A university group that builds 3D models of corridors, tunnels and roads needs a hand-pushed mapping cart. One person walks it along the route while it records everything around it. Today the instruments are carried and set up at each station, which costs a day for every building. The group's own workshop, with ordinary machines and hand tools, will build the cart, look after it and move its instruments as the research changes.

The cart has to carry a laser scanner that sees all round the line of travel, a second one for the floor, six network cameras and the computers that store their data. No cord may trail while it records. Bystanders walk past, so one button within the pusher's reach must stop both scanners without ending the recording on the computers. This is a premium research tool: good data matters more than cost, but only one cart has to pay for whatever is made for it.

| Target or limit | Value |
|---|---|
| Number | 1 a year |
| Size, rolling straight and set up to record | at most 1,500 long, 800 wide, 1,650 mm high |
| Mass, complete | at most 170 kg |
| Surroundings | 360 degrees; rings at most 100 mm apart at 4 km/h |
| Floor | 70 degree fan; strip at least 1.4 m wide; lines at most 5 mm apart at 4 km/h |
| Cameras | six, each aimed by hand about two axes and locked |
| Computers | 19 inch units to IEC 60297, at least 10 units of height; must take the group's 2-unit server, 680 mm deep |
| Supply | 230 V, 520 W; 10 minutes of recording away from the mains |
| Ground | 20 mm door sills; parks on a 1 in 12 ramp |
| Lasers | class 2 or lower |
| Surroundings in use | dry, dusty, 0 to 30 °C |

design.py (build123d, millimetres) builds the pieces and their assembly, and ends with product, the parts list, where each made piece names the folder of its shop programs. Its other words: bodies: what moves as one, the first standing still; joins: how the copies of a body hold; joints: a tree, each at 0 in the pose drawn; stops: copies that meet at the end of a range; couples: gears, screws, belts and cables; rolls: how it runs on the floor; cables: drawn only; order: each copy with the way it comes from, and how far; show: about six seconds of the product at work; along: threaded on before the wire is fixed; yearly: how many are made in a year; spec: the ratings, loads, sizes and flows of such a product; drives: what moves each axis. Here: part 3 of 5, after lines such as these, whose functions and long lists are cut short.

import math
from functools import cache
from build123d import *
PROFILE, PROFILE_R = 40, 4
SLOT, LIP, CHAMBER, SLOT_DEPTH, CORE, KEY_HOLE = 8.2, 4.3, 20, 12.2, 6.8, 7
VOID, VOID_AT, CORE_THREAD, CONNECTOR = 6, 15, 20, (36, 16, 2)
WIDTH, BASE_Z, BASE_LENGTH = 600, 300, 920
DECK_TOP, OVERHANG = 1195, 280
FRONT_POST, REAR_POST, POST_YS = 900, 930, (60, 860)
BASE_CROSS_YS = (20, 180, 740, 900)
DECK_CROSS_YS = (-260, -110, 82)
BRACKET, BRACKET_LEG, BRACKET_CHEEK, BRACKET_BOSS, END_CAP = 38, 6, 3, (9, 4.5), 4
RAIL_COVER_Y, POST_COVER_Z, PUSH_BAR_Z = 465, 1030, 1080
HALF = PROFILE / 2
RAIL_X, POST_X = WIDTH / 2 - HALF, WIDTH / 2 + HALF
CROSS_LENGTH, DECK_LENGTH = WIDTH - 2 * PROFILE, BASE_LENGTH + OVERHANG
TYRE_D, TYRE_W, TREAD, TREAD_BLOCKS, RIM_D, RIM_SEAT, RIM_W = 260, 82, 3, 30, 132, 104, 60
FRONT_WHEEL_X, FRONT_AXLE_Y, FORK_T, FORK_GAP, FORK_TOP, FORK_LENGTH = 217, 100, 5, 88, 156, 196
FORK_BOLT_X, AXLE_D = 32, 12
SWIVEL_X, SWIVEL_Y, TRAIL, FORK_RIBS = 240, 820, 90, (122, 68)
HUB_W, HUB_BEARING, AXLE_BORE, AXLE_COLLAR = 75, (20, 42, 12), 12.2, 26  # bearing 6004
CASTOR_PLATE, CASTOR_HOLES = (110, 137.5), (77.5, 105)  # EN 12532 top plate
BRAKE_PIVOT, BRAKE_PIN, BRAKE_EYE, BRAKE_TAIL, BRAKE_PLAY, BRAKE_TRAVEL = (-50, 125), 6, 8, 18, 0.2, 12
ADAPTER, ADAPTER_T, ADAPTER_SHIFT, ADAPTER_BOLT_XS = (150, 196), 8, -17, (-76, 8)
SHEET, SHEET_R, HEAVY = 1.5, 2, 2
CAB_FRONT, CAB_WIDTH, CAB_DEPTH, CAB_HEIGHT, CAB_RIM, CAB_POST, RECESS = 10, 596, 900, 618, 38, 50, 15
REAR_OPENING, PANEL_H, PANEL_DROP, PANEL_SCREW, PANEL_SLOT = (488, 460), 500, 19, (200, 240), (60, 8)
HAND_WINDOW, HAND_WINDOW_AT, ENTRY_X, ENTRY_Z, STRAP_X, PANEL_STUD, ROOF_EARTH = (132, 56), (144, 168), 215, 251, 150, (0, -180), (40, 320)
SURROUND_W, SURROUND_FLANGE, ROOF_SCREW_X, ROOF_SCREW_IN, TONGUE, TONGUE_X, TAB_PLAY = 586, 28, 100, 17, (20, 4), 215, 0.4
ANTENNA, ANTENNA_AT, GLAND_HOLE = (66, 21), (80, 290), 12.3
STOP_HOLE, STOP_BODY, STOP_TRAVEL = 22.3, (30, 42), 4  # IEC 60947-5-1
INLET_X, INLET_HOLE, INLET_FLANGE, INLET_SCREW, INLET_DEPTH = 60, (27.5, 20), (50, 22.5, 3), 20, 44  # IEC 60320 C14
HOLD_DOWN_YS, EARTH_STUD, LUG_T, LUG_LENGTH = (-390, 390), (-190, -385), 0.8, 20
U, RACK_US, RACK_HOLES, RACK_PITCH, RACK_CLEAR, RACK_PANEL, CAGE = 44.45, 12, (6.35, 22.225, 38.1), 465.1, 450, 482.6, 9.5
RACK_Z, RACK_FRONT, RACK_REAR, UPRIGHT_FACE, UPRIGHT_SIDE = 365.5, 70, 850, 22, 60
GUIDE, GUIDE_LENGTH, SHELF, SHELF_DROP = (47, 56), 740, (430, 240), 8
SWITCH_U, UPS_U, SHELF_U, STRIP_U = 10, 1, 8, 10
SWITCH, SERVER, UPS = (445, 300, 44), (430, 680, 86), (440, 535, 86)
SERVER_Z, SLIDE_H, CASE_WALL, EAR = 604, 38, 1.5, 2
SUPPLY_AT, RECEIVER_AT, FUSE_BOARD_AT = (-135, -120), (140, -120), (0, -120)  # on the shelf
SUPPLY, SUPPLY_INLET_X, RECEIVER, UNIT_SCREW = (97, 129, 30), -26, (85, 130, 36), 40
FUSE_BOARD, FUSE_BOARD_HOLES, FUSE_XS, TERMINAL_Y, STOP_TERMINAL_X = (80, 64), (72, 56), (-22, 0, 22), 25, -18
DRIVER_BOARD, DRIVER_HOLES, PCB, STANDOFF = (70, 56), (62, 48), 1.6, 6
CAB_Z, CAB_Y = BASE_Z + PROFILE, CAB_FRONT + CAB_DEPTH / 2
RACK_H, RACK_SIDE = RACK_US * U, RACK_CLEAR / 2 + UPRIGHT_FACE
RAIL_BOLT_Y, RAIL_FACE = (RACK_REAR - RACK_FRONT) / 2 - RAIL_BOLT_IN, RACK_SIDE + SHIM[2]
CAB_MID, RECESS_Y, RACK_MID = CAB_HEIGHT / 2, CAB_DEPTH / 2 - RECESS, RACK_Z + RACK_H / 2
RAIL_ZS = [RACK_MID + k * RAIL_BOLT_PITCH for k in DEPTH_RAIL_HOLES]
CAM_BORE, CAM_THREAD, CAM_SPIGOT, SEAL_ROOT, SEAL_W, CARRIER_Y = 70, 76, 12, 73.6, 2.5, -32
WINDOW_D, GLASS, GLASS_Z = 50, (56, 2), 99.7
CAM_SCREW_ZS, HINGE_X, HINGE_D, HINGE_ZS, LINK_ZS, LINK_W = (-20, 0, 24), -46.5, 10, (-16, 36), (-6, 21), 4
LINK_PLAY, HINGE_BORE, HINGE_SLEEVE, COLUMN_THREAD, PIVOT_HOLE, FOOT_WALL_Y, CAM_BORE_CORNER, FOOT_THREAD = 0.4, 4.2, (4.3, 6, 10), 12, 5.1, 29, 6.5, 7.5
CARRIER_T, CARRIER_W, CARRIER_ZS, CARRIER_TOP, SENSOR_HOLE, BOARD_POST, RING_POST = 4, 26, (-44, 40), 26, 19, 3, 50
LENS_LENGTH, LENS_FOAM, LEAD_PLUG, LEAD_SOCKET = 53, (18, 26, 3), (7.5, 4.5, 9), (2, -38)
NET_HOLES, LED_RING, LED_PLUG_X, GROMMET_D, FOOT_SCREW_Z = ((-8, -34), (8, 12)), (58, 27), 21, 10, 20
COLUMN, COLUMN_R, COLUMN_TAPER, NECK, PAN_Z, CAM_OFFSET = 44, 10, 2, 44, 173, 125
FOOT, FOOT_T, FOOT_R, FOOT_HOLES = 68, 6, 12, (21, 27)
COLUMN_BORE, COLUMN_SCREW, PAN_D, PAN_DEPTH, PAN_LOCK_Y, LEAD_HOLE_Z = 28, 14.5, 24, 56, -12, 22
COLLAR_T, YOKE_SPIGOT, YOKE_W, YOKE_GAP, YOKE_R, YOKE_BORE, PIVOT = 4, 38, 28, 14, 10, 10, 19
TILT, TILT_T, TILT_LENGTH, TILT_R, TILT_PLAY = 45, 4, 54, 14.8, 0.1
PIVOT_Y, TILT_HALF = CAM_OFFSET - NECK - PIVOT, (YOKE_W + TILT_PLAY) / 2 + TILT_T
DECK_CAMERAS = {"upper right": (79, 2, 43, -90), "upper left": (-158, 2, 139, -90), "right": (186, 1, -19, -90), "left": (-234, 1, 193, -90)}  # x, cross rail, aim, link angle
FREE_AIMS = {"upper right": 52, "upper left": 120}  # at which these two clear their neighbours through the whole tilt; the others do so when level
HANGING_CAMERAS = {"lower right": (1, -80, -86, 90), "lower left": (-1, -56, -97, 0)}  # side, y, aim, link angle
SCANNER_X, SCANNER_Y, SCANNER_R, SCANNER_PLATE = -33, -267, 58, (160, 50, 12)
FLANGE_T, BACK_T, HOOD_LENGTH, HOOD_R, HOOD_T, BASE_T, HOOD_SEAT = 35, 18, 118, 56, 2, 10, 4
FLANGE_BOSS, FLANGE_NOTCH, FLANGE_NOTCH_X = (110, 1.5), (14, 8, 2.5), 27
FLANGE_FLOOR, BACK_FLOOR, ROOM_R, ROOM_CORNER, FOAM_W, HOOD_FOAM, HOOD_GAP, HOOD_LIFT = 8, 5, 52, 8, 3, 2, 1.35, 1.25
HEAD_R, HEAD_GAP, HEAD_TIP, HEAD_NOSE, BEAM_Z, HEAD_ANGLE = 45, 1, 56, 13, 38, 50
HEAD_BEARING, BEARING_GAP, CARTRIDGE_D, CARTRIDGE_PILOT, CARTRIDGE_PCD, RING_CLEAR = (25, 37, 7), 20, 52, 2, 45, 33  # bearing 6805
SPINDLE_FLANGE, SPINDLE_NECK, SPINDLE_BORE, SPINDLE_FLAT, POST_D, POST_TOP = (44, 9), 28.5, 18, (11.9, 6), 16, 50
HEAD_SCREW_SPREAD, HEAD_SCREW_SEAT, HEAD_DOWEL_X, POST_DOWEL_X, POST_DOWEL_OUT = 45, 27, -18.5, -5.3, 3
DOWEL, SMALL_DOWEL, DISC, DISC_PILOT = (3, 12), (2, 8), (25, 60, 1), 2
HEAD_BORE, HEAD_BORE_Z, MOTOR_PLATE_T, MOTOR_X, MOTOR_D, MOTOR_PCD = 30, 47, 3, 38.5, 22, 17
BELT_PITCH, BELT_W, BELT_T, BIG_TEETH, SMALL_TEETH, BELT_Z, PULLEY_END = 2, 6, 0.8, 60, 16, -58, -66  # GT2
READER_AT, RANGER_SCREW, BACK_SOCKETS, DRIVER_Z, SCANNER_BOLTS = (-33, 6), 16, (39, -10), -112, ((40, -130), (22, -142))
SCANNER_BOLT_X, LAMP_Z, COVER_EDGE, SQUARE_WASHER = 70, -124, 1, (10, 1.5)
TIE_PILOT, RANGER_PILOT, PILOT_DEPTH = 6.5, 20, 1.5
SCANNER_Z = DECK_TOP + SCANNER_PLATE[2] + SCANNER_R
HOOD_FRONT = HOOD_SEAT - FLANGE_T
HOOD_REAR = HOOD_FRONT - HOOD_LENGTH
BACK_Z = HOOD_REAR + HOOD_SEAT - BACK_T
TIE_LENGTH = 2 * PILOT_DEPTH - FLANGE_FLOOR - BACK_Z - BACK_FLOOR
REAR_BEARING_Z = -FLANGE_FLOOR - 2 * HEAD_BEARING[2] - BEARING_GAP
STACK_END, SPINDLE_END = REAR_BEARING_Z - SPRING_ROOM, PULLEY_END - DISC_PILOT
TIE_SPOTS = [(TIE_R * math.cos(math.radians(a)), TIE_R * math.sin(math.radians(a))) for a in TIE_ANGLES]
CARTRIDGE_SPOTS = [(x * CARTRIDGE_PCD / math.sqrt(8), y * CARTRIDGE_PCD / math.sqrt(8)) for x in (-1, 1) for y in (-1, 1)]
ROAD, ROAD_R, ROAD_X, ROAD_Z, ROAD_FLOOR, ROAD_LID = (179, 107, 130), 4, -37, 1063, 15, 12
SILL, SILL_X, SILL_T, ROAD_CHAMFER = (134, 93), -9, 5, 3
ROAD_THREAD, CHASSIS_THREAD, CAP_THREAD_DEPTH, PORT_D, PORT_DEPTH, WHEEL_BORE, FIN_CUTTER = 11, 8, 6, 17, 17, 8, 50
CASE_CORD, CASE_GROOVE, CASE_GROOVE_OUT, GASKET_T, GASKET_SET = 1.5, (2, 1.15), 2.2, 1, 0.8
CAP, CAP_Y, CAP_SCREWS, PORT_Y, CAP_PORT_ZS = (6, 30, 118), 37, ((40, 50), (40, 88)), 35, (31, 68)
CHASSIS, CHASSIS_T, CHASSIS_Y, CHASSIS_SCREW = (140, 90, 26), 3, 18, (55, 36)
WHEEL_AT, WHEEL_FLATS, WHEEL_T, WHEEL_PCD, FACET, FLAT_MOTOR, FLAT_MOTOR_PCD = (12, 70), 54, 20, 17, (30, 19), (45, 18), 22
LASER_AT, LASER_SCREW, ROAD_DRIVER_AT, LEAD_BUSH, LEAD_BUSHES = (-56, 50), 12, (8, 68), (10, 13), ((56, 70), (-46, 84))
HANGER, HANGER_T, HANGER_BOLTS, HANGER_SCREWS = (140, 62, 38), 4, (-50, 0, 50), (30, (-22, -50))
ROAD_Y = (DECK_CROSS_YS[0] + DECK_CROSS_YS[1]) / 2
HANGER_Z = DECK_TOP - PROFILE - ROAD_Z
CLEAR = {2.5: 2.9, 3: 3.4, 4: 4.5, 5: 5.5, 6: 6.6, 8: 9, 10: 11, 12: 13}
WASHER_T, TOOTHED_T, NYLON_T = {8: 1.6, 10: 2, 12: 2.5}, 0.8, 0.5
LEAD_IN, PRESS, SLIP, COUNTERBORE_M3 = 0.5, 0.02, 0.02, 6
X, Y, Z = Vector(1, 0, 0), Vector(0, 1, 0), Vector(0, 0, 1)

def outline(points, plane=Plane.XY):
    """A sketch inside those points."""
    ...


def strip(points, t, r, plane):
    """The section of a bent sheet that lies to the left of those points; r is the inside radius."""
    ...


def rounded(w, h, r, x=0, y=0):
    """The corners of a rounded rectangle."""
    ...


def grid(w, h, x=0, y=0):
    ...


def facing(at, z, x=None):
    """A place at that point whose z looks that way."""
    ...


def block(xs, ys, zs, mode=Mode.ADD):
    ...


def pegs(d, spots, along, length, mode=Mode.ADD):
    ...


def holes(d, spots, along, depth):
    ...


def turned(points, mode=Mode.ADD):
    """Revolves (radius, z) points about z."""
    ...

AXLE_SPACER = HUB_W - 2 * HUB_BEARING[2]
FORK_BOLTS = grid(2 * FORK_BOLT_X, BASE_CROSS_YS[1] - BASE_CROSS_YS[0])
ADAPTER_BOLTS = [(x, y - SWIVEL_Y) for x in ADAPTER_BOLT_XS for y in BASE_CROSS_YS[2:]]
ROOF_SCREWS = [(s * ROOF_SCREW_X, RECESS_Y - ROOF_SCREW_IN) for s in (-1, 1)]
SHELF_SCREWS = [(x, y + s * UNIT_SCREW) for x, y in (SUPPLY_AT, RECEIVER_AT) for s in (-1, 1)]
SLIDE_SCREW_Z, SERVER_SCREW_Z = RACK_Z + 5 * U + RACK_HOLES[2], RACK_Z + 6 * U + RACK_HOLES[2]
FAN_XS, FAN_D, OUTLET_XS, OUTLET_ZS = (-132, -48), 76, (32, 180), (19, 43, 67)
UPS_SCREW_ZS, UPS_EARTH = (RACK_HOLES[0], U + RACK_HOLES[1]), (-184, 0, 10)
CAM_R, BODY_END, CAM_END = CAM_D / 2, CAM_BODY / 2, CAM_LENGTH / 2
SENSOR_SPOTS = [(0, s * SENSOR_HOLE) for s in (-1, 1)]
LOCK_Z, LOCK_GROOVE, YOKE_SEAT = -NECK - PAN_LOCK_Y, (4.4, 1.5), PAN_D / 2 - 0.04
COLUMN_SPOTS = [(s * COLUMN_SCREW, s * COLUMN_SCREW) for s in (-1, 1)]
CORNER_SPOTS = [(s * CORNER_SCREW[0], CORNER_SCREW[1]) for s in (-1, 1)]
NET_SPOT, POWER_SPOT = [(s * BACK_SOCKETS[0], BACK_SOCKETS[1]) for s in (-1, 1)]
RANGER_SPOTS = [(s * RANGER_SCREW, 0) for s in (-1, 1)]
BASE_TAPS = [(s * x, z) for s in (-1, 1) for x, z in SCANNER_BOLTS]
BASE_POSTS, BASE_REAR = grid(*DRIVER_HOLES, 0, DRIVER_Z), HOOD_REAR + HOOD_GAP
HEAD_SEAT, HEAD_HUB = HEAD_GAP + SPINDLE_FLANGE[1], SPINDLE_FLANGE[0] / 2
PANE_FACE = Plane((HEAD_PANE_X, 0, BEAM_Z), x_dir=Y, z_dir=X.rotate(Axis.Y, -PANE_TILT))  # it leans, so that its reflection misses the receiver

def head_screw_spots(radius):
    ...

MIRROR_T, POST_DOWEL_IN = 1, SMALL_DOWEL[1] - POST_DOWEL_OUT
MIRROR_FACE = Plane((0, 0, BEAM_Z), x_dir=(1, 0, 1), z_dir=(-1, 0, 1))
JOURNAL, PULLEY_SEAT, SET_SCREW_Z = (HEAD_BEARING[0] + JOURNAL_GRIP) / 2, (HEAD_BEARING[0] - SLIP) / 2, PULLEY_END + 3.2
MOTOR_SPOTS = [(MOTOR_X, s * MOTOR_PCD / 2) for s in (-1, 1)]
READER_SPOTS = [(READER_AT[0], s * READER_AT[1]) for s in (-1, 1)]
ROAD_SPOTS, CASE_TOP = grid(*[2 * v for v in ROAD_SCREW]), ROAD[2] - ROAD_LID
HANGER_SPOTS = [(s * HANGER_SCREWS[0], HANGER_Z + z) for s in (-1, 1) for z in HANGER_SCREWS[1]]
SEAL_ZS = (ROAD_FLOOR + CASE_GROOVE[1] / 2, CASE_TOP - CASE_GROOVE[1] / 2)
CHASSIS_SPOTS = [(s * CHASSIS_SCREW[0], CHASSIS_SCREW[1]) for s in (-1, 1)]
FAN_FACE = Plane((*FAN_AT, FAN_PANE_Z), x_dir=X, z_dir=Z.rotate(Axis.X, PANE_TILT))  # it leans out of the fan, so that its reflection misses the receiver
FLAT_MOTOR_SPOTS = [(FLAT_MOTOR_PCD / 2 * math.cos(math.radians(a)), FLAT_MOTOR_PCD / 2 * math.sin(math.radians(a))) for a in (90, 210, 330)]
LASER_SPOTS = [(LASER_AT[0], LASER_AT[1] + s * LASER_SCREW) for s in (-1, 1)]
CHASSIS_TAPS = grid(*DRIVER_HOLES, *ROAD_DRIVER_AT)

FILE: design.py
CHASSIS_HOLES = LASER_SPOTS + [(WHEEL_AT[0] + x, WHEEL_AT[1] + z) for x, z in FLAT_MOTOR_SPOTS + READER_SPOTS]


def make_road_chassis():
    with BuildPart() as part:
        extrude(strip([(CHASSIS_Y, ROAD_FLOOR + CHASSIS[1]), (CHASSIS_Y, ROAD_FLOOR), (CHASSIS_Y + CHASSIS[2], ROAD_FLOOR)], CHASSIS_T, CHASSIS_T, Plane.YZ),
              amount=CHASSIS[0] / 2, both=True)
        holes(CLEAR[4], [(x, y, ROAD_FLOOR) for x, y in CHASSIS_SPOTS], Z, CHASSIS_T)
        holes(CLEAR[3], [(x, CHASSIS_Y, z) for x, z in CHASSIS_HOLES], Y, CHASSIS_T)
        holes(3, [(x, CHASSIS_Y, z) for x, z in CHASSIS_TAPS], Y, CHASSIS_T)
        holes(LEAD_BUSH[1], [(x, CHASSIS_Y, z) for x, z in LEAD_BUSHES], Y, CHASSIS_T)
    return part.part


def make_mirror_motor():
    """The stator of a flat motor; z = 0 is its mounting face."""
    with BuildPart() as part:
        turned([(0, 0), (FLAT_MOTOR[0] / 2, 0), (FLAT_MOTOR[0] / 2, 5), (17, 5), (17, 12.5), (2.05, 12.5), (2.05, 2), (0, 2)])
        holes(3, [(x, y, 0) for x, y in FLAT_MOTOR_SPOTS], Z, 7)
    return part.part


WHEEL_SPOTS = [(s * WHEEL_PCD / 2, 0) for s in (-1, 1)]


def make_mirror_rotor():
    top = FLAT_MOTOR[1]
    with BuildPart() as part:
        turned([(0, 2.1), (2, 2.1), (2, 13), (17.5, 13), (17.5, 5.5), (21.5, 5.5), (21.5, top), (WHEEL_BORE / 2 - 0.01, top), (WHEEL_BORE / 2 - 0.01, top + 8), (0, top + 8)])
        holes(3, [(x, y, top) for x, y in WHEEL_SPOTS], -Z, 5)
    return part.part


def make_mirror_wheel():
    """Its hub, below z = 0, centres the code disc."""
    with BuildPart() as part:
        with BuildSketch():
            RegularPolygon(WHEEL_FLATS / 2, 6, major_radius=False)
        extrude(amount=WHEEL_T)
        pegs(DISC[0] - SLIP, [(0, 0, 0)], -Z, DISC_PILOT)
        holes(WHEEL_BORE, [(0, 0, WHEEL_T)], -Z, WHEEL_T + DISC_PILOT)
        holes(CLEAR[3], [(x, y, WHEEL_T) for x, y in WHEEL_SPOTS], -Z, WHEEL_T + DISC_PILOT)
        holes(COUNTERBORE_M3, [(x, y, WHEEL_T) for x, y in WHEEL_SPOTS], -Z, DISC_PILOT)
    return part.part


def make_facet_mirror():
    with BuildPart() as part:
        extrude(outline(rounded(*FACET, 0)), amount=MIRROR_T)
    return part.part


def make_road_laser():
    """Laser and receiver, aimed along +x at the wheel's lower facet; z = 0 is its mounting face."""
    with BuildPart() as part:
        block((-16, 16), (-18, 18), (0, 44))
        pegs(20, [(16, 0, FLAT_MOTOR[1] + DISC_PILOT + WHEEL_T / 2)], X, 12)
        holes(3, [(0, s * LASER_SCREW, 0) for s in (-1, 1)], Z, 7)
    return part.part


HANGER_BOLT_Y = DECK_CROSS_YS[1] - ROAD_Y - ROAD[1] / 2


def make_road_hanger():
    """y = 0 lies on the scanner's back, z = 0 on the rail's underside."""
    with BuildPart() as part:
        extrude(strip([(HANGER[2], 0), (0, 0), (0, -HANGER[1])], HANGER_T, HANGER_T, Plane.YZ), amount=HANGER[0] / 2, both=True)
        holes(CLEAR[5], [(x, HANGER_BOLT_Y, 0) for x in HANGER_BOLTS], -Z, HANGER_T)
        holes(CLEAR[5], [(x, 0, z - HANGER_Z) for x, z in HANGER_SPOTS], Y, HANGER_T)
    return part.part


# ======================================================================== Where everything goes, in the order of assembly

PLACES, BODIES, JOINS, JOINTS, STOPS, CABLES, SCREWS = {}, {"frame": []}, [], [], [], [], {}
SCREW_NAMES = {"ISO7380": "Button screw", "ISO4762": "Cap screw", "ISO10642": "Countersunk screw", "ISO4026": "Set screw", "ISO4017": "Hexagon bolt"}
HERE = Location()


def plain(vector):
    return [round(v, 4) + 0.0 for v in vector]


class Bench:
    """A stage of assembly: what is put together in one frame, step by step."""

    def __init__(self, frame=HERE, body="frame"):
        self.frame, self.body, self.steps = frame, body, []

    def point(self, *at):
        return (self.frame * Pos(*at)).position

    def way(self, way):
        return plain(self.point(way) - self.frame.position)

    def copy(self, piece, place, body=None):
        PLACES.setdefault(piece, []).append(self.frame * place)
        name = f"{piece}-{len(PLACES[piece])}"
        BODIES.setdefault(body or self.body, []).append(name)
        return name

    def step(self, names, way, travel):
        self.steps.append({"put": names, "from": self.way(way), "travel": travel})
        return names

    def put(self, piece, place, way, travel, body=None):
        return self.step([self.copy(piece, place, body)], way, travel)[0]

    def each(self, piece, places, way, travel, body=None):
        return self.step([self.copy(piece, place, body) for place in places], way, travel)

    def unit(self, parts, way, travel):
        """The parts of one bought unit, as (piece, place) or (piece, place, body)."""
        return self.step([self.copy(*part) for part in parts], way, travel)

    def put_along(self, name, *path):
        """Comes in by several straight moves, given from its place outward."""
        self.steps.append({"put": [name], "path": [self.way(move) for move in path]})

    def screws(self, standard, d, length, spots, out, body=None, room=2):
        piece = f"{SCREW_NAMES[standard]} M{d}x{length}"
        SCREWS[piece] = (standard, d, length)
        return self.each(piece, [facing(spot, out) for spot in spots], out, length + room, body)

    def washers(self, piece, t, spots, out, body=None):
        """Gives the spots on top of them."""
        self.each(piece, [facing(spot, out) for spot in spots], out, 5, body)
        return [Vector(spot) + out * t for spot in spots]

    def slot_nuts(self, d, spots, out, along, travel):
        return self.each(f"Slot nut M{d}", [facing(spot, out, along) for spot in spots], along, travel)

    def fit(self, name, bench, way, travel):
        """Puts in what was built on another bench."""
        self.steps += [{"group": name, "steps": bench.steps}]
        self.step(["@" + name], way, travel)

    def aside(self, place=HERE, body=None):
        return Bench(self.frame * place, body or self.body)

    def hinge(self, name, on, moves, at, axis, **more):
        JOINTS.append({"name": name, "type": "hinge", "on": on, "moves": moves, "at": plain(self.point(at)), "axis": self.way(axis), **more})

    def earth_point(self, place):
        """A lug between a toothed washer and a nut; place lies where a stud leaves its sheet. Gives the start of the wire."""
        up = (place * Pos(Z)).position - place.position
        for piece, z in (("Toothed washer M5", 0), ("Earth lug", TOOTHED_T), ("Nut M5", TOOTHED_T + LUG_T)):
            self.put(piece, place * Pos(0, 0, z), up, 14)
        return [self.aside(place).point(0, y, TOOTHED_T + 2.5) for y in (12, LUG_LENGTH + 4)]

    def mount_board(self, piece, place, spots, sheet=0):
        """A board on four standoffs; place lies on the face that carries them. A thin sheet has nuts behind it."""
        corners = [(place * Pos(x, y)).position for x, y in grid(*spots)]
        up = (place * Pos(Z)).position - place.position
        self.each("Standoff M3x6", [facing(c, up) for c in corners], up, 8)
        if sheet:
            self.each("Nut M3", [facing(c - up * sheet, -up) for c in corners], -up, 6)
        self.put(piece, place * Pos(0, 0, STANDOFF), up, 20)
        self.screws("ISO7380", 3, 6, [c + up * (STANDOFF + PCB) for c in corners], up)
        return self.aside(place * Pos(0, 0, STANDOFF + PCB))

    def scanner_sockets(self, network, power):
        """Gives the network socket's name, and the places of both."""
        up = (network * Pos(Z)).position - network.position
        self.put("Power socket", power, up, 20)
        return self.put("Network socket", network, up, 20), self.frame * network, self.frame * power


def join(a, others, how):
    JOINS.extend([a, b, how] for b in ([others] if isinstance(others, str) else others))


def cable(d, finish, *way):
    """A cable through points, each on the frame or given as (body, point)."""
    stops = [p if isinstance(p, tuple) and isinstance(p[0], str) else ("frame", p) for p in way]
    spots = [Vector(p) for _, p in stops]
    legs = [b - a for a, b in zip(spots, spots[1:])]
    ways = [a / a.length ** 2 + b / b.length ** 2 for a, b in zip(legs[:1] + legs, legs + legs[-1:])]
    ways = [Vector(w.X, w.Y, w.Z * (p.Z > CAB_Z + 20)).normalized() for p, w in zip(spots, ways)]  # level on the cabinet's floor
    CABLES.append({"d": d, "finish": finish, "through": [[body, plain(p), plain(w)] for (body, _), p, w in zip(stops, spots, ways)]})


def out_of(place, *distances):
    """Points along the z of a plug or gland."""
    return [(place * Pos(0, 0, d)).position for d in distances]


def cross_rail(bench, name, y, z, way, travel, nuts=()):
    """A cross rail with its nuts, connectors and core screws, which slide along the side rails' inner slots."""
    rail = bench.aside()
    rail.put("Cross rail", facing((-CROSS_LENGTH / 2, y, z), X, Y), Z, 50)
    for d, xs, out in nuts:
        rail.slot_nuts(d, [Vector(x, y, z) + out * HALF for x in xs], out, X, CROSS_LENGTH + 20)
    for s in (-1, 1):
        rail.put("Rail connector", facing((s * CROSS_LENGTH / 2, y, z), X * s, Y), X * s, 10)
        rail.screws("ISO7380", 8, 20, [(s * (CROSS_LENGTH / 2 + LIP + CONNECTOR[2]), y, z)], X * s)
    bench.fit(name, rail, way, travel)


def corner_bracket(bench, corner, a, b):
    """Its legs run from the corner along a and b."""
    corner = Vector(corner)
    bench.put("Corner bracket", facing(corner, a.cross(b), a), (a + b).normalized(), 30)
    bench.screws("ISO7380", 8, 16, [corner + a * HALF + b * BRACKET_LEG], b, room=PROFILE)
    bench.screws("ISO7380", 8, 16, [corner + b * HALF + a * BRACKET_LEG], a, room=PROFILE)


def post_fixings(bench, name, s, z):
    """What a side rail's outer slot holds: the brackets' nuts, and a screw that draws the rear post against the rail.
    The post slides over its nut, and it is tightened through the rail's key hole."""
    nuts = [Vector(s * WIDTH / 2, y, z) + way * HALF for y, way in POST_CORNERS]
    bench.slot_nuts(8, nuts[:-1], X * s, Y, BASE_LENGTH)
    tie, face = bench.aside(), Vector(s * WIDTH / 2, POST_YS[1], z)
    tie.screws("ISO7380", 8, 16, [face - X * s * (LIP + WASHER_T[8])], X * -s)
    tie.put("Washer M8", facing(face - X * s * LIP, X * -s), X * s, 20)
    tie.put("Slot nut M8", facing(face, X * -s, Z), X * s, 20)
    bench.fit(name, tie, Y, 100)
    bench.slot_nuts(8, nuts[-1:], X * s, Y, 60)


def wheel(bench, name, at, fork_body):
    """A wheel with its bearings and bushes, on an axle bolt through the fork."""
    hub, width = bench.aside(facing(at, X, Y), fork_body), HUB_BEARING[2]
    tube, _, tyre, _ = hub.unit([(piece, HERE, name) for piece in ("Wheel hub", "Wheel rim", "Tyre", "Inner tube")], Z, 100)
    hub.put("Axle spacer", Pos(0, 0, -AXLE_SPACER / 2), Z, HUB_W)
    for s in (-1, 1):
        seat = facing((0, 0, s * (HUB_W / 2 - width)), Z * s)
        outer, _ = hub.unit([("Hub bearing outer ring", seat, name), ("Hub bearing inner ring", seat)], Z * s, 20)
        hub.put("Axle bush", seat, Z * s, 20)
        join(tube, outer, "press")
    bench.fit(name, hub, -Z, 170)
    head, nut = [bench.washers("Washer M12", WASHER_T[AXLE_D], [Vector(at) + X * s * (FORK_GAP / 2 + FORK_T)], X * s, fork_body) for s in (-1, 1)]
    bench.screws("ISO4017", AXLE_D, 120, head, -X, fork_body)
    bench.put("Lock nut M12", facing(nut[0], X), X, 20, fork_body)
    bench.hinge(name, fork_body, name, Vector(at), X)
    return [name, tyre]


cart = Bench()
SIDES = {"left": -1, "right": 1}
BASE_MID, DECK_MID, DECK_UNDER = BASE_Z + HALF, DECK_TOP - HALF, DECK_TOP - PROFILE
POST_CORNERS = [(POST_YS[0] - HALF, -Y), (POST_YS[0] + HALF, Y), (POST_YS[1] + HALF, Y)]  # where a bracket meets a post, and the way that it looks

# ---- Base and castors
base_rails = cart.each("Base rail", [facing((s * RAIL_X, 0, BASE_MID), Y, X) for s in (-1, 1)], Z, 50)
fork_xs = [s * FRONT_WHEEL_X + k * FORK_BOLT_X for s in (-1, 1) for k in (-1, 1)]
adapter_xs = [s * (SWIVEL_X + x) for s in (-1, 1) for x in ADAPTER_BOLT_XS]
for k, way, xs in ((1, -Y, fork_xs), (0, -Y, fork_xs), (2, Y, adapter_xs), (3, Y, adapter_xs)):
    cross_rail(cart, f"base cross rail {k + 1}", BASE_CROSS_YS[k], BASE_MID, way, 260, [(8, xs, -Z)])
for side, s in SIDES.items():
    cart.slot_nuts(8, [(s * RAIL_X, CAB_Y + y, CAB_Z) for y in HOLD_DOWN_YS], Z, Y, BASE_LENGTH)
    post_fixings(cart, f"lower {side} post screw", s, BASE_MID)
WHEELS = []
for side, s in SIDES.items():
    axle = (s * FRONT_WHEEL_X, FRONT_AXLE_Y, TYRE_D / 2)
    cart.put("Fixed fork", Pos(axle), -Z, 30)
    cart.screws("ISO7380", 8, 16, [(axle[0] + x, axle[1] + y, BASE_Z - FORK_T) for x, y in FORK_BOLTS], -Z)
    WHEELS.append(wheel(cart, f"front {side} wheel", axle, "frame"))

    axle, fork_body, under = (s * SWIVEL_X, SWIVEL_Y + TRAIL, TYRE_D / 2), f"{side} fork", BASE_Z - ADAPTER_T
    castor, bolts = cart.aside(), grid(*CASTOR_HOLES, axle[0], SWIVEL_Y)
    _, *brake = castor.unit([("Swivel plate", Pos(axle[0], SWIVEL_Y, under)), ("Swivel fork", Pos(axle), fork_body), ("Brake pedal", Pos(axle), f"{side} pedal")], -Z, 30)
    castor.put("Adapter plate", Pos(axle[0], SWIVEL_Y, under) * Rot(Z=90 - 90 * s), Z, 20)
    for k in (-1, 1):
        for piece, drop in (("Washer M10", FORK_T), ("Lock nut M10", FORK_T + WASHER_T[10])):
            castor.each(piece, [facing((x, y, under - drop), -Z, Y) for x, y in bolts if k * (x - axle[0]) > 0], X * k, 30)
    castor.screws("ISO10642", 10, 30, [(x, y, BASE_Z) for x, y in bolts], Z)
    cart.fit(f"{side} castor", castor, -Z, 30)
    rail_bolts = [Vector(s * (SWIVEL_X + x), SWIVEL_Y + y, under) for x, y in ADAPTER_BOLTS]
    cart.screws("ISO7380", 8, 20, cart.washers("Washer M8", WASHER_T[8], rail_bolts, -Z), -Z)
    cart.hinge(f"{side} swivel", "frame", fork_body, Vector(axle[0], SWIVEL_Y, under), Z)
    WHEELS.append(wheel(cart, f"rear {side} wheel", axle, fork_body))
    cart.hinge(f"{side} brake", fork_body, f"{side} pedal", Vector(axle) + Vector(0, *BRAKE_PIVOT), -X, range=[0, BRAKE_TRAVEL], holds_by=brake)
    STOPS.extend({"joint": f"{side} brake", "at": at, "between": brake} for at in (0, BRAKE_TRAVEL))

# ---- Cabinet: studs and nuts are pressed into the loose sheets, which are then TIG-welded at the seams and coated
shell = cart.aside(Pos(0, CAB_Y, CAB_Z))
panel_screws = grid(*[2 * v for v in PANEL_SCREW], 0, CAB_MID - PANEL_DROP)
strap_studs = [facing((s * STRAP_X, RECESS_Y, CAB_MID + ENTRY_Z), -Y, Z * s) for s in (-1, 1)]
floor = shell.put("Cabinet floor", HERE, Z, 50)
join(floor, shell.put("Stud M5", Pos(*EARTH_STUD, 0), -Z, 15), "press")
cage = shell.aside()
front, depth_rails = cage.put("Front surround", Pos(0, -RECESS_Y, CAB_MID), Z, 60), []
for side, s in SIDES.items():
    for level, z in zip(("lower", "upper"), RAIL_ZS):
        loose = shell.aside()
        depth_rails.append(loose.put("Depth rail", Pos(s * RAIL_FACE, 0, z - CAB_Z) * Rot(Z=90 - 90 * s), X * s, 60))
        join(depth_rails[-1], loose.each("Clinch nut M6", [facing((s * (RAIL_FACE + SHEET), y, z - CAB_Z), X * s) for y in (-RAIL_BOLT_Y, RAIL_BOLT_Y)], X * s, 20), "press")
        cage.fit(f"{level} {side} depth rail", loose, Y, 20)
loose = shell.aside()
rear = loose.put("Rear surround", Pos(0, RECESS_Y, CAB_MID) * Rot(Z=180), Z, 60)
join(rear, loose.each("Clinch nut M5", [facing((x, RECESS_Y - SHEET, z), -Y) for x, z in panel_screws], -Y, 5) + loose.each("Stud M5", strap_studs, Y, 15), "press")

join(rear, loose.each("Clinch nut M5", [facing((x, y, CAB_HEIGHT - 2 * SHEET), -Z) for x, y in ROOF_SCREWS], -Z, 5), "press")
cage.fit("rear surround", loose, Y, 20)
shell.fit("surrounds and depth rails", cage, Z, 60)
join(floor, [front, rear], "weld")
for surround_name in (front, rear):
    join(surround_name, depth_rails, "weld")
for s in (-1, 1):
    join(shell.put("Cabinet wall", Rot(Z=90 - 90 * s), X * s, 60), [floor, front, rear], "weld")
floor_earth, *strap_earths = [shell.earth_point(stud * Pos(0, 0, SHEET)) for stud in (Pos(*EARTH_STUD, 0), *strap_studs)]
entries = {s: facing((s * ENTRY_X, RECESS_Y, CAB_MID + ENTRY_Z), Y, X) for s in (-1, 1)}
shell.each("Cable gland", entries.values(), Y, 12)
shell.each("Gland nut", [entry * Rot(Y=180) * Pos(0, 0, SHEET) for entry in entries.values()], -Y, 10)
stop, inlet = [shell.aside(facing((x, RECESS_Y, CAB_MID + ENTRY_Z), Y, -X)) for x in (0, INLET_X)]
stop_switch = stop.unit([("Stop button bezel", HERE), ("Stop button", HERE, "stop button")], Z, 20)
stop.put_along(stop.copy("Stop contacts", HERE), -Z * 80, Y * 120)
JOINTS.append({"name": "stop button", "type": "slide", "on": "frame", "moves": "stop button", "at": plain(stop.point(0, 0, 0)), "axis": stop.way(-Z), "range": [0, STOP_TRAVEL],
               "holds_by": stop_switch})
STOPS.extend({"joint": "stop button", "at": at, "between": stop_switch} for at in (0, STOP_TRAVEL))
inlet.put("Mains inlet", HERE, Z, INLET_DEPTH + 20)
inlet.screws("ISO10642", 3, 10, [(s * INLET_SCREW, 0, INLET_FLANGE[2]) for s in (-1, 1)], Z)
inlet.each("Nut M3", [facing((s * INLET_SCREW, 0, -SHEET), -Z, Y) for s in (-1, 1)], -Z, 10)
shell.steps += stop.steps + inlet.steps
cart.fit("cabinet", shell, Z, 30)
hold_downs = [(x, CAB_Y + y, CAB_Z + SHEET) for x in (-RAIL_X, RAIL_X) for y in HOLD_DOWN_YS]
cart.screws("ISO7380", 8, 14, cart.washers("Toothed washer M8", TOOTHED_T, hold_downs, Z), Z)  # the teeth bite through the coat, and earth the frame


def rack_screws(bench, y, out, zs, sides=(-1, 1)):
    bench.screws("ISO7380", 6, 12, [Vector(s * RACK_PITCH / 2, y, z) + out * EAR for s in sides for z in zs], out)


# ---- Rack: it is lowered in with the switch, whose ears are wider than the front opening; all else goes in from the rear.
# With the roof off the switch lifts out alone: a ball-ended key reaches its screws from the front
SWITCH_AT, SERVER_AT = Pos(0, RACK_FRONT, RACK_Z + SWITCH_U * U), Pos(0, RACK_REAR - SERVER[1], SERVER_Z)
UPS_AT, SHELF_AT, STRIP_AT = Pos(0, RACK_REAR - UPS[1], RACK_Z + UPS_U * U), Pos(0, RACK_REAR, RACK_Z + SHELF_U * U), Pos(0, RACK_REAR, RACK_Z + STRIP_U * U)
switch_zs, shelf_zs = ([at.position.Z + h for h in RACK_HOLES[::2]] for at in (SWITCH_AT, SHELF_AT))
ups_zs, strip_zs = [UPS_AT.position.Z + z for z in UPS_SCREW_ZS], [STRIP_AT.position.Z + RACK_HOLES[1]]
rack = cart.aside()
for side, s in SIDES.items():
    half = rack.aside()
    for y, out, zs in ((RACK_FRONT, -Y, switch_zs + [SLIDE_SCREW_Z]), (RACK_REAR, Y, ups_zs + [SLIDE_SCREW_Z, SERVER_SCREW_Z] + shelf_zs + strip_zs)):
        half.put("Upright", facing((s * RACK_SIDE, y, RACK_MID), out.cross(X * s), X * s), Z, 50)
        half.each("Cage nut", [facing(Vector(s * RACK_PITCH / 2, y, z) - out * HEAVY, out, X) for z in zs], -out, 10)
    half.put("Server slide", Pos(s * SERVER[0] / 2, CAB_Y, SERVER_Z) * Rot(Z=90 - 90 * s), X * -s, 40)
    for y, out in ((RACK_FRONT, -Y), (RACK_REAR, Y)):
        rack_screws(half, y, out, [SLIDE_SCREW_Z], [s])
    rack.fit(f"{side} half of the rack", half, X * s, 40)
switch = rack.unit([(f"Switch {part}", SWITCH_AT) for part in ("case", "bezel", "ports", "uplink", "board", "supply")], Z, 160)
rack_screws(rack, RACK_FRONT, -Y, switch_zs)
cart.fit("rack", rack, Z, CAB_HEIGHT)
for s in (-1, 1):
    for z in RAIL_ZS:
        cart.each("Rack shim", [facing((s * RACK_SIDE, CAB_Y + y, z), X * s, Y * -s) for y in (-RAIL_BOLT_Y, RAIL_BOLT_Y)], Z, CAB_HEIGHT)
    cart.put("UPS guide", Pos(s * (RACK_SIDE - HEAVY), CAB_Y, UPS_AT.position.Z) * Rot(Z=90 - 90 * s), X * -s, 60)
    cart.screws("ISO7380", 6, 12, [(s * (RACK_SIDE - plies * HEAVY), CAB_Y + y, z) for z, plies in zip(RAIL_ZS, (2, 1)) for y in (-RAIL_BOLT_Y, RAIL_BOLT_Y)], X * -s)
fans = [UPS_AT * facing((x, CASE_WALL, UPS[2] / 2), -Y, X) for x in FAN_XS]
ups = cart.unit([(f"UPS {part}", UPS_AT) for part in ("case", "board", "terminal")] + [("UPS fan", at) for at in fans] + [("UPS fan guard", at * Pos(0, 0, CASE_WALL)) for at in fans]
                + [("UPS battery", UPS_AT * Pos(130, y, CASE_WALL)) for y in (250, 360, 470)], Y, UPS[1] + 70)
rack_screws(cart, RACK_REAR, Y, ups_zs)
# Unscrewed, the server rolls out to the rear; its slides are drawn shut, as part of the frame
server = cart.unit([(f"Server {part}", SERVER_AT) for part in ("case", "supply", "handle", "ports", "board", "fans", "disks")], Y, SERVER[1] + 90)
rack_screws(cart, RACK_REAR, Y, [SERVER_SCREW_Z])

shelf = cart.aside(SHELF_AT)
shelf.put("Shelf", HERE, Z, 50)
dc_supply = shelf.put("DC supply", Pos(*SUPPLY_AT, HEAVY - SHELF_DROP), Z, 60)
shelf.put("Satellite receiver", Pos(*RECEIVER_AT, HEAVY - SHELF_DROP), Z, 60)
shelf.screws("ISO7380", 3, 6, [(x, y, -SHELF_DROP) for x, y in SHELF_SCREWS], -Z)
fuses = shelf.mount_board("Fuse board", Pos(*FUSE_BOARD_AT, HEAVY - SHELF_DROP), FUSE_BOARD_HOLES, HEAVY)
cart.fit("shelf", shelf, Y, SHELF[1] + 70)
rack_screws(cart, RACK_REAR, Y, shelf_zs)
strip_name = cart.put("Socket strip", STRIP_AT, Y, 110)
rack_screws(cart, RACK_REAR, Y, strip_zs)

MAINS = {"ups to server": (ups[0], UPS_AT * facing((OUTLET_XS[1], -3, OUTLET_ZS[2]), -Y, X)), "ups to strip": (ups[0], UPS_AT * facing((OUTLET_XS[0], -3, OUTLET_ZS[0]), -Y, X)),
         "ups inlet": (ups[0], UPS_AT * facing((OUTLET_XS[1], -3, OUTLET_ZS[0]), -Y, X)), "server": (server[1], SERVER_AT * facing((-124, -2, 69), -Y, X)),
         "switch": (switch[5], SWITCH_AT * facing((-170, SWITCH[1], 22), Y, -X)), "strip inlet": (strip_name, STRIP_AT * facing((170, -44, 22), -Y, X)),
         "strip to switch": (strip_name, STRIP_AT * facing((-170, -44, 22), -Y, X)), "strip to supply": (strip_name, STRIP_AT * facing((-102, -44, 22), -Y, X)),
         "supply": (dc_supply, SHELF_AT * Pos(*SUPPLY_AT, HEAVY - SHELF_DROP) * facing((SUPPLY_INLET_X, -SUPPLY[1] / 2, SUPPLY[2] / 2), -Y, X))}
# A mains plug is held by its spring contacts, not by the fit of its body
for socket, place in MAINS.values():
    join(socket, cart.put("Mains plug", place, out_of(place, 1)[0] - place.position, 15), "press")

roof = cart.aside(Pos(0, CAB_Y, CAB_Z + CAB_HEIGHT) * Rot(Y=180))
join(roof.put("Cabinet roof", HERE, -Z, 50), roof.put("Stud M5", Pos(*ROOF_EARTH), -Z, 15), "press")
roof_earth = roof.earth_point(Pos(*ROOF_EARTH, SHEET))
roof.put("Satellite antenna", facing((*ANTENNA_AT, 0), -Z), -Z, 20)
roof.put("Gland nut", Pos(*ANTENNA_AT, SHEET), Z, 15)
cart.steps.append({"group": "roof", "steps": roof.steps})
cart.put_along("@roof", -Y * (TONGUE[1] + 0.5), Z * 60)
cart.screws("ISO7380", 5, 8, [roof.point(x, y, 0) for x, y in ROOF_SCREWS], Z)
panel = cart.aside(facing((0, CAB_Y + RECESS_Y, CAB_Z + CAB_MID - PANEL_DROP), Y, X))
panel_stud = facing((*PANEL_STUD, SHEET), -Z, X)
join(panel.put("Rear panel", HERE, Z, 30), panel.put("Stud M5", panel_stud, Z, 15), "press")
panel_earth = panel.earth_point(panel_stud * Pos(0, 0, SHEET))
cart.fit("rear panel", panel, Y, 40)
cart.screws("ISO7380", 5, 8, [(x, CAB_Y + RECESS_Y + SHEET, CAB_Z + z) for x, z in panel_screws], Y)

# ---- Posts and deck
posts = []
for s in (-1, 1):
    posts += [(cart.put(piece, Pos(s * POST_X, y, BASE_Z), Z, 50), Vector(s * POST_X, y, BASE_Z + length)) for piece, y,
          length in zip(("Front post", "Rear post"), POST_YS, (FRONT_POST, REAR_POST))]
    for y, way in POST_CORNERS:
        cart.slot_nuts(8, [(s * POST_X, y, z) for z in (BASE_MID, DECK_MID)], way, Z, REAR_POST)
        corner_bracket(cart, (s * WIDTH / 2, y, BASE_MID), way, X * s)
push_bar = cart.aside()  # it slides down the rear posts' inner slots, and is tightened through their key holes
push_bar.put("Push bar", facing((-WIDTH / 2, POST_YS[1], PUSH_BAR_Z), X, Y), Z, 50)
for s in (-1, 1):
    push_bar.put("Rail connector", facing((s * WIDTH / 2, POST_YS[1], PUSH_BAR_Z), X * s, Z), X * s, 10)
    push_bar.screws("ISO7380", 8, 20, [(s * (WIDTH / 2 + LIP + CONNECTOR[2]), POST_YS[1], PUSH_BAR_Z)], X * s)
cart.fit("push bar", push_bar, Z, 200)
deck, gusset_y = cart.aside(), DECK_CROSS_YS[2] - HALF
deck_rails = deck.each("Deck rail", [facing((s * RAIL_X, -OVERHANG, DECK_MID), Y, X) for s in (-1, 1)], Z, 50)
foot_xs = {name: [x + k * FOOT_HOLES[0] for k in (-1, 1)] for name, (x, *_) in DECK_CAMERAS.items()}
scanner_xs, hanger_xs = [SCANNER_X + k * SCANNER_BOLT_X for k in (-1, 1)], [ROAD_X + x for x in HANGER_BOLTS]
cross_rail(deck, "middle deck rail", DECK_CROSS_YS[1], DECK_MID, -Y, 220, [(5, foot_xs["left"], Z), (8, scanner_xs, Z), (5, foot_xs["right"], Z), (5, hanger_xs, -Z)])
cross_rail(deck, "front deck rail", DECK_CROSS_YS[0], DECK_MID, -Y, 60)
for side, s in SIDES.items():
    deck.slot_nuts(8, [(s * CROSS_LENGTH / 2, gusset_y - HALF, DECK_MID)], X * -s, Y, BASE_LENGTH)
    post_fixings(deck, f"upper {side} post screw", s, DECK_MID)
for s, y, *_ in HANGING_CAMERAS.values():
    deck.slot_nuts(5, [(s * RAIL_X, y + k * FOOT_HOLES[1], DECK_UNDER) for k in (-1, 1)], -Z, -Y, OVERHANG)
cross_rail(deck, "rear deck rail", DECK_CROSS_YS[2], DECK_MID, Y, BASE_LENGTH, [(5, foot_xs["upper left"] + foot_xs["upper right"], Z),
      (8, [s * (CROSS_LENGTH / 2 - HALF) for s in (-1, 1)], -Y)])
for s in (-1, 1):
    corner_bracket(deck, (s * CROSS_LENGTH / 2, gusset_y, DECK_MID), -Y, X * -s)
cart.fit("deck", deck, Z, 90)
for s in (-1, 1):
    for y, way in POST_CORNERS:
        corner_bracket(cart, (s * WIDTH / 2, y, DECK_MID), way, X * s)

# ---- Road scanner
road = cart.aside(Pos(ROAD_X, ROAD_Y, ROAD_Z))
road_floor = road.put("Road scanner floor", HERE, Z, 20)
join(road_floor, road.put("Road scanner pane", Location(FAN_FACE), FAN_FACE.z_dir, 15), "glue")
optics, wheel_at, behind = road.aside(), facing((WHEEL_AT[0], CHASSIS_Y, WHEEL_AT[1]), -Y, X), CHASSIS_Y + CHASSIS_T
join(optics.put("Road scanner chassis", HERE, Z, 20), optics.each("Lead bush", [facing((x, CHASSIS_Y - 1, z), Y) for x, z in LEAD_BUSHES], Y, 10), "press")
mirror_motor = optics.unit([("Mirror motor stator", wheel_at), ("Mirror motor rotor", wheel_at, "mirror wheel")], -Y, 20)
optics.put("Encoder reader", wheel_at * Rot(X=180) * Pos(0, 0, MOTOR_PLATE_T - STACK_END), -Y, 20)
optics.put("Road laser module", facing((LASER_AT[0], CHASSIS_Y, LASER_AT[1]), -Y, X), -Y, 20)
optics.screws("ISO4762", 3, 8, [(x, behind, z) for x, z in CHASSIS_HOLES], Y)
prism = optics.aside(wheel_at * Pos(0, 0, FLAT_MOTOR[1] + DISC_PILOT), "mirror wheel")
mirror_wheel = prism.put("Mirror wheel", HERE, Z, 30)
for out in (Y.rotate(Axis.Z, angle) for angle in range(0, 360, 60)):
    join(mirror_wheel, prism.put("Facet mirror", facing(out * WHEEL_FLATS / 2 + Z * WHEEL_T / 2, out, out.cross(Z)), out, 10), "glue")
join(mirror_wheel, prism.put("Encoder disc", Pos(0, 0, -DISC[2]), -Z, 10), "glue")
optics.fit("mirror prism", prism, -Y, 30)
optics.screws("ISO4762", 3, 25, [(wheel_at * Pos(x, y, FLAT_MOTOR[1] + WHEEL_T)).position for x, y in WHEEL_SPOTS], -Y, "mirror wheel")
road_driver = optics.mount_board("Driver board", facing((ROAD_DRIVER_AT[0], behind, ROAD_DRIVER_AT[1]), Y, X), DRIVER_HOLES)
road.fit("road optics", optics, Z, 20)
road.screws("ISO4762", 4, 10, [(x, y, ROAD_FLOOR + CHASSIS_T) for x, y in CHASSIS_SPOTS], Z)
housing = road.aside()
housing.put("Road scanner case", HERE, Z, 20)
for z, way in zip(SEAL_ZS, (-Z, Z)):
    housing.put("Case O-ring", Pos(0, 0, z), way, 10)
housing.put("Cap gasket", facing((ROAD[0] / 2, 0, 0), X, Y), X, 10)
ports = housing.aside(facing((ROAD[0] / 2 + GASKET_SET, 0, 0), X, Y))
ports.put("Connector cap", HERE, Z, 10)
road_ports = ports.scanner_sockets(*[Pos(PORT_Y, z, CAP[0]) for z in CAP_PORT_ZS])
housing.fit("connector cap", ports, X, 20)
housing.screws("ISO10642", 3, 12, [(ROAD[0] / 2 + GASKET_SET + CAP[0], y, z) for y, z in CAP_SCREWS], X)
road.fit("road case", housing, Z, ROAD[2])  # the sockets' leads are plugged in before it is lowered
road.screws("ISO7380", 4, 20, [(x, y, SILL_T) for x, y in ROAD_SPOTS], -Z)
road.put("Road scanner lid", Pos(0, 0, CASE_TOP), Z, 20)
road.screws("ISO10642", 4, 20, [(x, y, ROAD[2]) for x, y in ROAD_SPOTS], Z)
road.put("Road scanner hanger", Pos(0, ROAD[1] / 2, HANGER_Z), Y, 20)
road.screws("ISO7380", 5, 10, [(x, ROAD[1] / 2 + HANGER_T, z) for x, z in HANGER_SPOTS], Y)
road.hinge("mirror wheel", "frame", "mirror wheel", wheel_at.position, -Y)
cart.fit("road scanner", road, -Z, 70)
cart.screws("ISO7380", 5, 12, [(x, DECK_CROSS_YS[1], DECK_UNDER - HANGER_T) for x in hanger_xs], -Z)

# ---- Main scanner
scanner = cart.aside(facing((SCANNER_X, SCANNER_Y, SCANNER_Z), -Y, X))
join(scanner.put("Scanner flange", HERE, Z, 40), scanner.put("Hood foam", Pos(0, 0, HOOD_FRONT - HOOD_FOAM), -Z, 10), "glue")
scanner.each("Tie rod", [Pos(x, y, PILOT_DEPTH - FLANGE_FLOOR - TIE_LENGTH) for x, y in TIE_SPOTS], -Z, 40)
scanner.screws("ISO10642", 3, 16, [(x, y, 0) for x, y in TIE_SPOTS], Z)
stack, inner_rings = scanner.aside(), []
stack.put("Bearing cartridge", HERE, -Z, 40)
for z in (-FLANGE_FLOOR - HEAD_BEARING[2], REAR_BEARING_Z):  # the outer rings slide in the cartridge
    inner_rings.append(stack.unit([("Head bearing outer ring", Pos(0, 0, z)), ("Head bearing inner ring", Pos(0, 0, z), "head")], -Z, 45)[1])
    if z != REAR_BEARING_Z:
        stack.put("Inner spacer", Pos(0, 0, z - BEARING_GAP), -Z, 40, "head")
stack.put("Wave spring", Pos(0, 0, STACK_END - 0.1), -Z, 10)
scanner.fit("bearing cartridge", stack, -Z, TIE_LENGTH + 10)
drive, plate_back, motor_at = scanner.aside(), STACK_END - MOTOR_PLATE_T, Pos(MOTOR_X, 0, STACK_END)
drive.put("Motor plate", Pos(0, 0, plate_back), -Z, 20)
head_motor = drive.unit([("Head motor", motor_at), ("Head motor shaft", motor_at, "head motor")], Z, 30)
drive.screws("ISO4762", 2.5, 6, [(x, y, plate_back) for x, y in MOTOR_SPOTS], -Z)
drive.put("Encoder reader", HERE, -Z, 20)
drive.screws("ISO4762", 3, 8, [(x, y, STACK_END) for x, y in READER_SPOTS], Z)
scanner.fit("head drive", drive, -Z, TIE_LENGTH + 10)
scanner.screws("ISO4762", 3, 45, [(x, y, plate_back) for x, y in CARTRIDGE_SPOTS], -Z)
rotor, shaft, head, post = [scanner.aside(Rot(Z=HEAD_ANGLE), "head") for _ in range(4)]
spindle = shaft.put("Spindle", HERE, Z, 15)
join(spindle, shaft.put("Dowel 3x12", Pos(HEAD_DOWEL_X, 0, HEAD_SEAT - DOWEL[1] / 2), Z, 15), "press")
rotor.fit("spindle", shaft, Z, 75)  # pressed in bare, while a tube backs the rear inner ring
join(spindle, inner_rings, "press")
head_pulley = rotor.put("Head pulley", HERE, -Z, 30)
rotor.screws("ISO4026", 3, 5, [(0, SPINDLE_FLAT[0] + 5, SET_SCREW_Z)], Y)
join(head.put("Scanner head", HERE, Z, 20), head.put("Head pane", Location(PANE_FACE), PANE_FACE.z_dir, 30), "glue")
mirror_post = post.put("Mirror post", HERE, Z, 20)
join(mirror_post, post.put("Dowel 2x8", Pos(POST_DOWEL_X, 0, POST_TOP - POST_DOWEL_IN), Z, 10), "press")
join(mirror_post, post.put("Head mirror", Location(MIRROR_FACE), -MIRROR_FACE.z_dir, 10), "glue")
head.fit("mirror", post, -Z, 60)
head.screws("ISO7380", 4, 10, [(0, 0, HEAD_TIP)], Z)
rotor.fit("head", head, Z, 20)
for spot, way in head_screw_spots(HEAD_SCREW_SEAT):
    rotor.screws("ISO4762", 3, 12, [spot], way, room=HEAD_R - HEAD_SCREW_SEAT + 2)
scanner.steps += rotor.steps
motor_pulley = scanner.put("Motor pulley", Pos(MOTOR_X, 0), -Z, 30, "head motor")
scanner.screws("ISO4026", 3, 4, [(MOTOR_X, 2 + 4, SET_SCREW_Z)], Y, "head motor")
belt = scanner.copy("Timing belt", HERE)
scanner.steps.append({"put": [belt], "in_place": "wound"})  # an endless belt, slipped over the pulleys while the motor is slid in
join(head_pulley, scanner.put("Encoder disc", Pos(0, 0, PULLEY_END - DISC[2]), -Z, 20, "head"), "glue")
base, base_top = scanner.aside(), BASE_T - SCANNER_R
base_name = base.put("Scanner base", HERE, -Y, 20)
join(base_name, base.each("Dowel 3x12", [Pos(x, y, BASE_REAR - DOWEL[1] / 2) for x, y in CORNER_SPOTS], -Z, 15), "press")
join(base_name, base.each("Side foam", [facing((s * (HOOD_R - FOAM_W / 2), base_top, HOOD_FRONT - HOOD_LENGTH / 2), Y, Z) for s in (-1, 1)], Y, 10), "glue")
head_driver = base.mount_board("Driver board", facing((0, base_top, DRIVER_Z), Y, X), DRIVER_HOLES)
scanner.fit("scanner base", base, -Y, 40)
scanner.each("Square washer", [Pos(x, y, -FLANGE_BOSS[1]) for x, y in CORNER_SPOTS], Z, 10)
scanner.screws("ISO7380", 4, 40, [(x, y, SQUARE_WASHER[1] - FLANGE_BOSS[1]) for x, y in CORNER_SPOTS], Z)
join(scanner.put("Scanner hood", HERE, -Z, HOOD_LENGTH + 20), scanner.put("Lamp cover", Pos(0, 0, LAMP_Z), Y, 15), "glue")
back, back_at = scanner.aside(), Pos(0, 0, BACK_Z) * Rot(Y=180)
back_name = back.put("Scanner back", back_at, -Z, 20)
join(back_name, [back.put("Hood foam", Pos(0, 0, HOOD_REAR), Z, 10), back.put("End foam", Pos(0, base_top - FOAM_W / 2, HOOD_REAR), Z, 10)], "glue")
back.put("Ranging module", Pos(0, 0, BACK_Z + BACK_FLOOR), Z, 30)
back.screws("ISO7380", 4, 12, [(x, y, BACK_Z) for x, y in RANGER_SPOTS], -Z)
main_ports = back.scanner_sockets(back_at * Pos(*NET_SPOT), back_at * Pos(*POWER_SPOT) * Rot(Z=-135))
scanner.fit("scanner back", back, -Z, 110)
scanner.screws("ISO10642", 3, 12, [(x, y, BACK_Z) for x, y in TIE_SPOTS], -Z)
scanner.put("Scanner plate", scanner.frame.inverse() * Pos(SCANNER_X, DECK_CROSS_YS[1], DECK_TOP), -Y, 20)
scanner.screws("ISO10642", 5, 20, [(x, -SCANNER_R - SCANNER_PLATE[2], z) for x, z in BASE_TAPS], -Y)
scanner.hinge("scanner head", "frame", "head", Vector(0, 0, 0), Z)
scanner.hinge("head motor", "frame", "head motor", motor_at.position, Z)


# ---- Cameras
def camera(name, foot, bolts, aim, link_angle):
    """A bracket with its foot at that place, and a camera whose lens looks aim degrees above +x. Gives the lead's way down into the column, and the column.
    The lead is threaded plug first through foot, column and yoke on the bench; its grommets are slit, and the dome goes on when it is plugged in."""
    pan, tilt = f"{name} yoke", f"{name} camera"
    column, unit = cart.aside(foot), cart.aside()
    lens = Vector(math.cos(math.radians(aim)), 0, math.sin(math.radians(aim)))
    cam = cart.aside(facing(column.point(0, -CAM_OFFSET, PAN_Z), lens, Y.cross(lens)), tilt)
    bracket = column.put("Camera bracket", HERE, Z, 20)
    if name in HANGING_CAMERAS:  # their leads leave by the side hole
        join(bracket, column.put("Grommet", facing((0, COLUMN / 2 + COLUMN_TAPER, LEAD_HOLE_Z), Y), Y, 20), "press")
    column.put("Foot plate", HERE, -Z, 20)
    column.screws("ISO10642", 4, 16, [(x, y, 0) for x, y in COLUMN_SPOTS], -Z)
    yoke = column.put("Pan yoke", foot.inverse() * cam.frame * facing((0, CAM_OFFSET - NECK, 0), -Y, X), -Y, 30, pan)
    locks = [column.screws("ISO7380", 4, 12, [Vector(0, PAN_LOCK_Y, PAN_Z) + out * (PAN_D / 2 - LOCK_GROOVE[1] + 12)], out)[0] for out in (Z, X, -X)]
    up = Vector(column.way(Z))
    unit.fit(f"{name} bracket", column, up, 20)

    body = cam.put("Camera body", HERE, Z, 20)
    cam.put("Shade link", Pos(HINGE_X, 0, LINK_ZS[0]) * Rot(Z=link_angle), -X, 20, f"{name} link")
    cam.screws("ISO4762", 4, 60, cam.washers("Hinge sleeve", HINGE_SLEEVE[2], [(HINGE_X, 0, HINGE_ZS[1])], Z), Z)
    inside, face, sensor_z = cam.aside(), CARRIER_Y + CARRIER_T, CARRIER_ZS[1] + BOARD_POST + PCB
    inside.put("Camera carrier", HERE, Z, 20)
    network = inside.put("Network board", Pos(0, face, 0), Y, 70)
    inside.screws("ISO4762", 3, 8, [(x, face + BOARD_POST + PCB, z) for x, z in NET_HOLES], Y)
    _, optic = inside.unit([("Sensor board", Pos(0, 0, CARRIER_ZS[1])), ("Lens", Pos(0, 0, sensor_z))], Z, 20)
    inside.each("Standoff M3x50", [Pos(x, y, sensor_z) for x, y in SENSOR_SPOTS], Z, 60)
    inside.put("LED ring", Pos(0, 0, sensor_z + RING_POST), Z, 20)
    join(optic, inside.put("Lens foam", Pos(0, 0, sensor_z + LENS_LENGTH), Z, 10), "glue")  # keeps the LEDs' glare on the glass out of the lens
    inside.screws("ISO7380", 3, 6, [(x, y, sensor_z + RING_POST + PCB) for x, y in SENSOR_SPOTS], Z)
    cam.fit(f"{name} optics", inside, Z, 110)
    cam.screws("ISO7380", 3, 14, cam.washers("Sealing washer M3", NYLON_T, [(0, -CAM_R, z) for z in CAM_SCREW_ZS], -Y), -Y)
    for s in (-1, 1):
        cam.put("Camera O-ring", Pos(0, 0, s * (BODY_END + SEAL_W / 2)), Z * s, 70)
    hood = cam.aside()
    join(hood.put("Camera hood", HERE, Z, 20), hood.put("Camera glass", Pos(0, 0, GLASS_Z), -Z, 70), "glue")
    cam.fit(f"{name} hood", hood, Z, 65)
    tilt_foot = cam.put("Tilt foot", HERE, Y, 20)
    cam.screws("ISO7380", 4, 10, [(0, CAM_R + TILT_T, z) for z in (-FOOT_SCREW_Z, FOOT_SCREW_Z)], Y)
    plug_at = facing((LEAD_SOCKET[0], face + BOARD_POST + PCB + 1, LEAD_SOCKET[1]), Y, X)
    lead_plug = cam.copy("Lead plug", plug_at)
    cam.put_along(lead_plug, Y * 10, -Z * 30)
    join(network, lead_plug, "snap")
    join(body, cam.put("Grommet", facing((0, CAM_R + TILT_T, 0), Y), Y, 20), "press")
    cam.put("Camera dome", Rot(Y=180), -Z, 20)
    unit.fit(f"{name} camera", cam, -Y, 30)
    for s in (-1, 1):
        out = Vector(cam.way(X * s))
        unit.screws("ISO7380", 5, 10, unit.washers("Toothed washer M5", TOOTHED_T, [cam.point(s * TILT_HALF, PIVOT_Y, 0)], out, pan), out, pan)
    cart.fit(f"{name} camera on its bracket", unit, up, 20)
    for bolt in bolts:
        cart.screws("ISO7380", 5, 16, [Vector(bolt) + up * FOOT_T], up)

    free = aim - FREE_AIMS.get(name, 180 * round(aim / 180))
    # The pan has no stop: half a turn each way reaches every aim, and the lead takes that twist over the column's length
    cam.hinge(f"{name} pan", "frame", pan, Vector(0, CAM_OFFSET - NECK, 0), Y, holds_by=[locks[0], yoke])
    # The tilt reaches its stops when the camera lies across its column; along it, hood or dome meets the column after about 32 degrees
    cam.hinge(f"{name} tilt", pan, tilt, Vector(0, PIVOT_Y, 0), X, range=[-TILT, TILT], after={f"{name} pan": free}, holds_by=[tilt_foot, yoke])
    cam.hinge(f"{name} link", tilt, f"{name} link", Vector(HINGE_X, 0, LINK_ZS[0]), Z, slack=True)
    STOPS.extend({"joint": f"{name} tilt", "at": at, "between": [tilt_foot, yoke]} for at in (-TILT, TILT))
    cable(2, "red plastic", *[(tilt, cam.point(*p)) for p in ((15, face + 6, 26), (23, -14, 34), (24, -2, 54), (LED_PLUG_X, 0, sensor_z + RING_POST - 3))])
    cable(1, "white plastic", *[(tilt, cam.point(*p)) for p in ((16, face + 5, 20), (18, -12, 28), (17, -2, 36), (16, 0, CARRIER_ZS[1] + BOARD_POST))])
    inner = [*out_of(plug_at, LEAD_PLUG[2], LEAD_PLUG[2] + 2), (1.5, 3, -33), (1, 9, -19), (0.5, 14, -5), (0, FOOT_WALL_Y - 1, 0), (0, CAM_R - 8, 0), (0, CAM_R + TILT_T, 0)]
    return [*[(tilt, cam.point(p)) for p in inner], *[(pan, cam.point(0, y, 0)) for y in (PIVOT_Y, CAM_OFFSET - NECK)],
            *[column.point(*p) for p in ((0, YOKE_SPIGOT - NECK - 2, PAN_Z), (0, 5, PAN_Z - 6), (0, 7, PAN_Z - 22))]], column


LEADS = {}
for name, (x, on, aim, link_angle) in DECK_CAMERAS.items():
    if name == "right":  # the scanner goes in after the upper cameras and before the others
        cart.steps.append({"group": "main scanner", "steps": scanner.steps})
        cart.put_along("@main scanner", Z * 14, -Y * 260)
        cart.screws("ISO7380", 8, 25, cart.washers("Washer M8", WASHER_T[8], [(bolt, DECK_CROSS_YS[1], DECK_TOP + SCANNER_PLATE[2]) for bolt in scanner_xs], Z), Z)
    lead, column = camera(name, Pos(x, DECK_CROSS_YS[on] + FOOT_HOLES[1], DECK_TOP), [(bolt, DECK_CROSS_YS[on], DECK_TOP) for bolt in foot_xs[name]], aim, link_angle)
    LEADS[name] = lead + [column.point(0, 4, z) for z in (60, 0, -PROFILE)]
for name, (s, at, aim, link_angle) in HANGING_CAMERAS.items():
    lead, column = camera(name, Pos(s * (RAIL_X + FOOT_HOLES[0]), at, DECK_UNDER) * Rot(Y=180), [(s * RAIL_X, at + k * FOOT_HOLES[1], DECK_UNDER) for k in (-1, 1)], aim, link_angle)
    LEADS[name] = lead + [column.point(0, y, LEAD_HOLE_Z + z) for y, z in ((-3, 60), (-9, 26), (-7, 8), (4, 0), (12, 0), (28, 0))]

# An end cap holds by the ribs of its peg, which is drawn plain
for post_name, top in posts:
    join(post_name, cart.put("End cap", Pos(top), Z, 15), "press")
for rails, start, z in ((base_rails, 0, BASE_MID), (deck_rails, -OVERHANG, DECK_MID)):
    for rail_name, s in zip(rails, (-1, 1)):
        for y, out in ((start, -Y), (BASE_LENGTH, Y)):
            join(rail_name, cart.put("End cap", facing((s * RAIL_X, y, z), out, X), out, 15), "press")
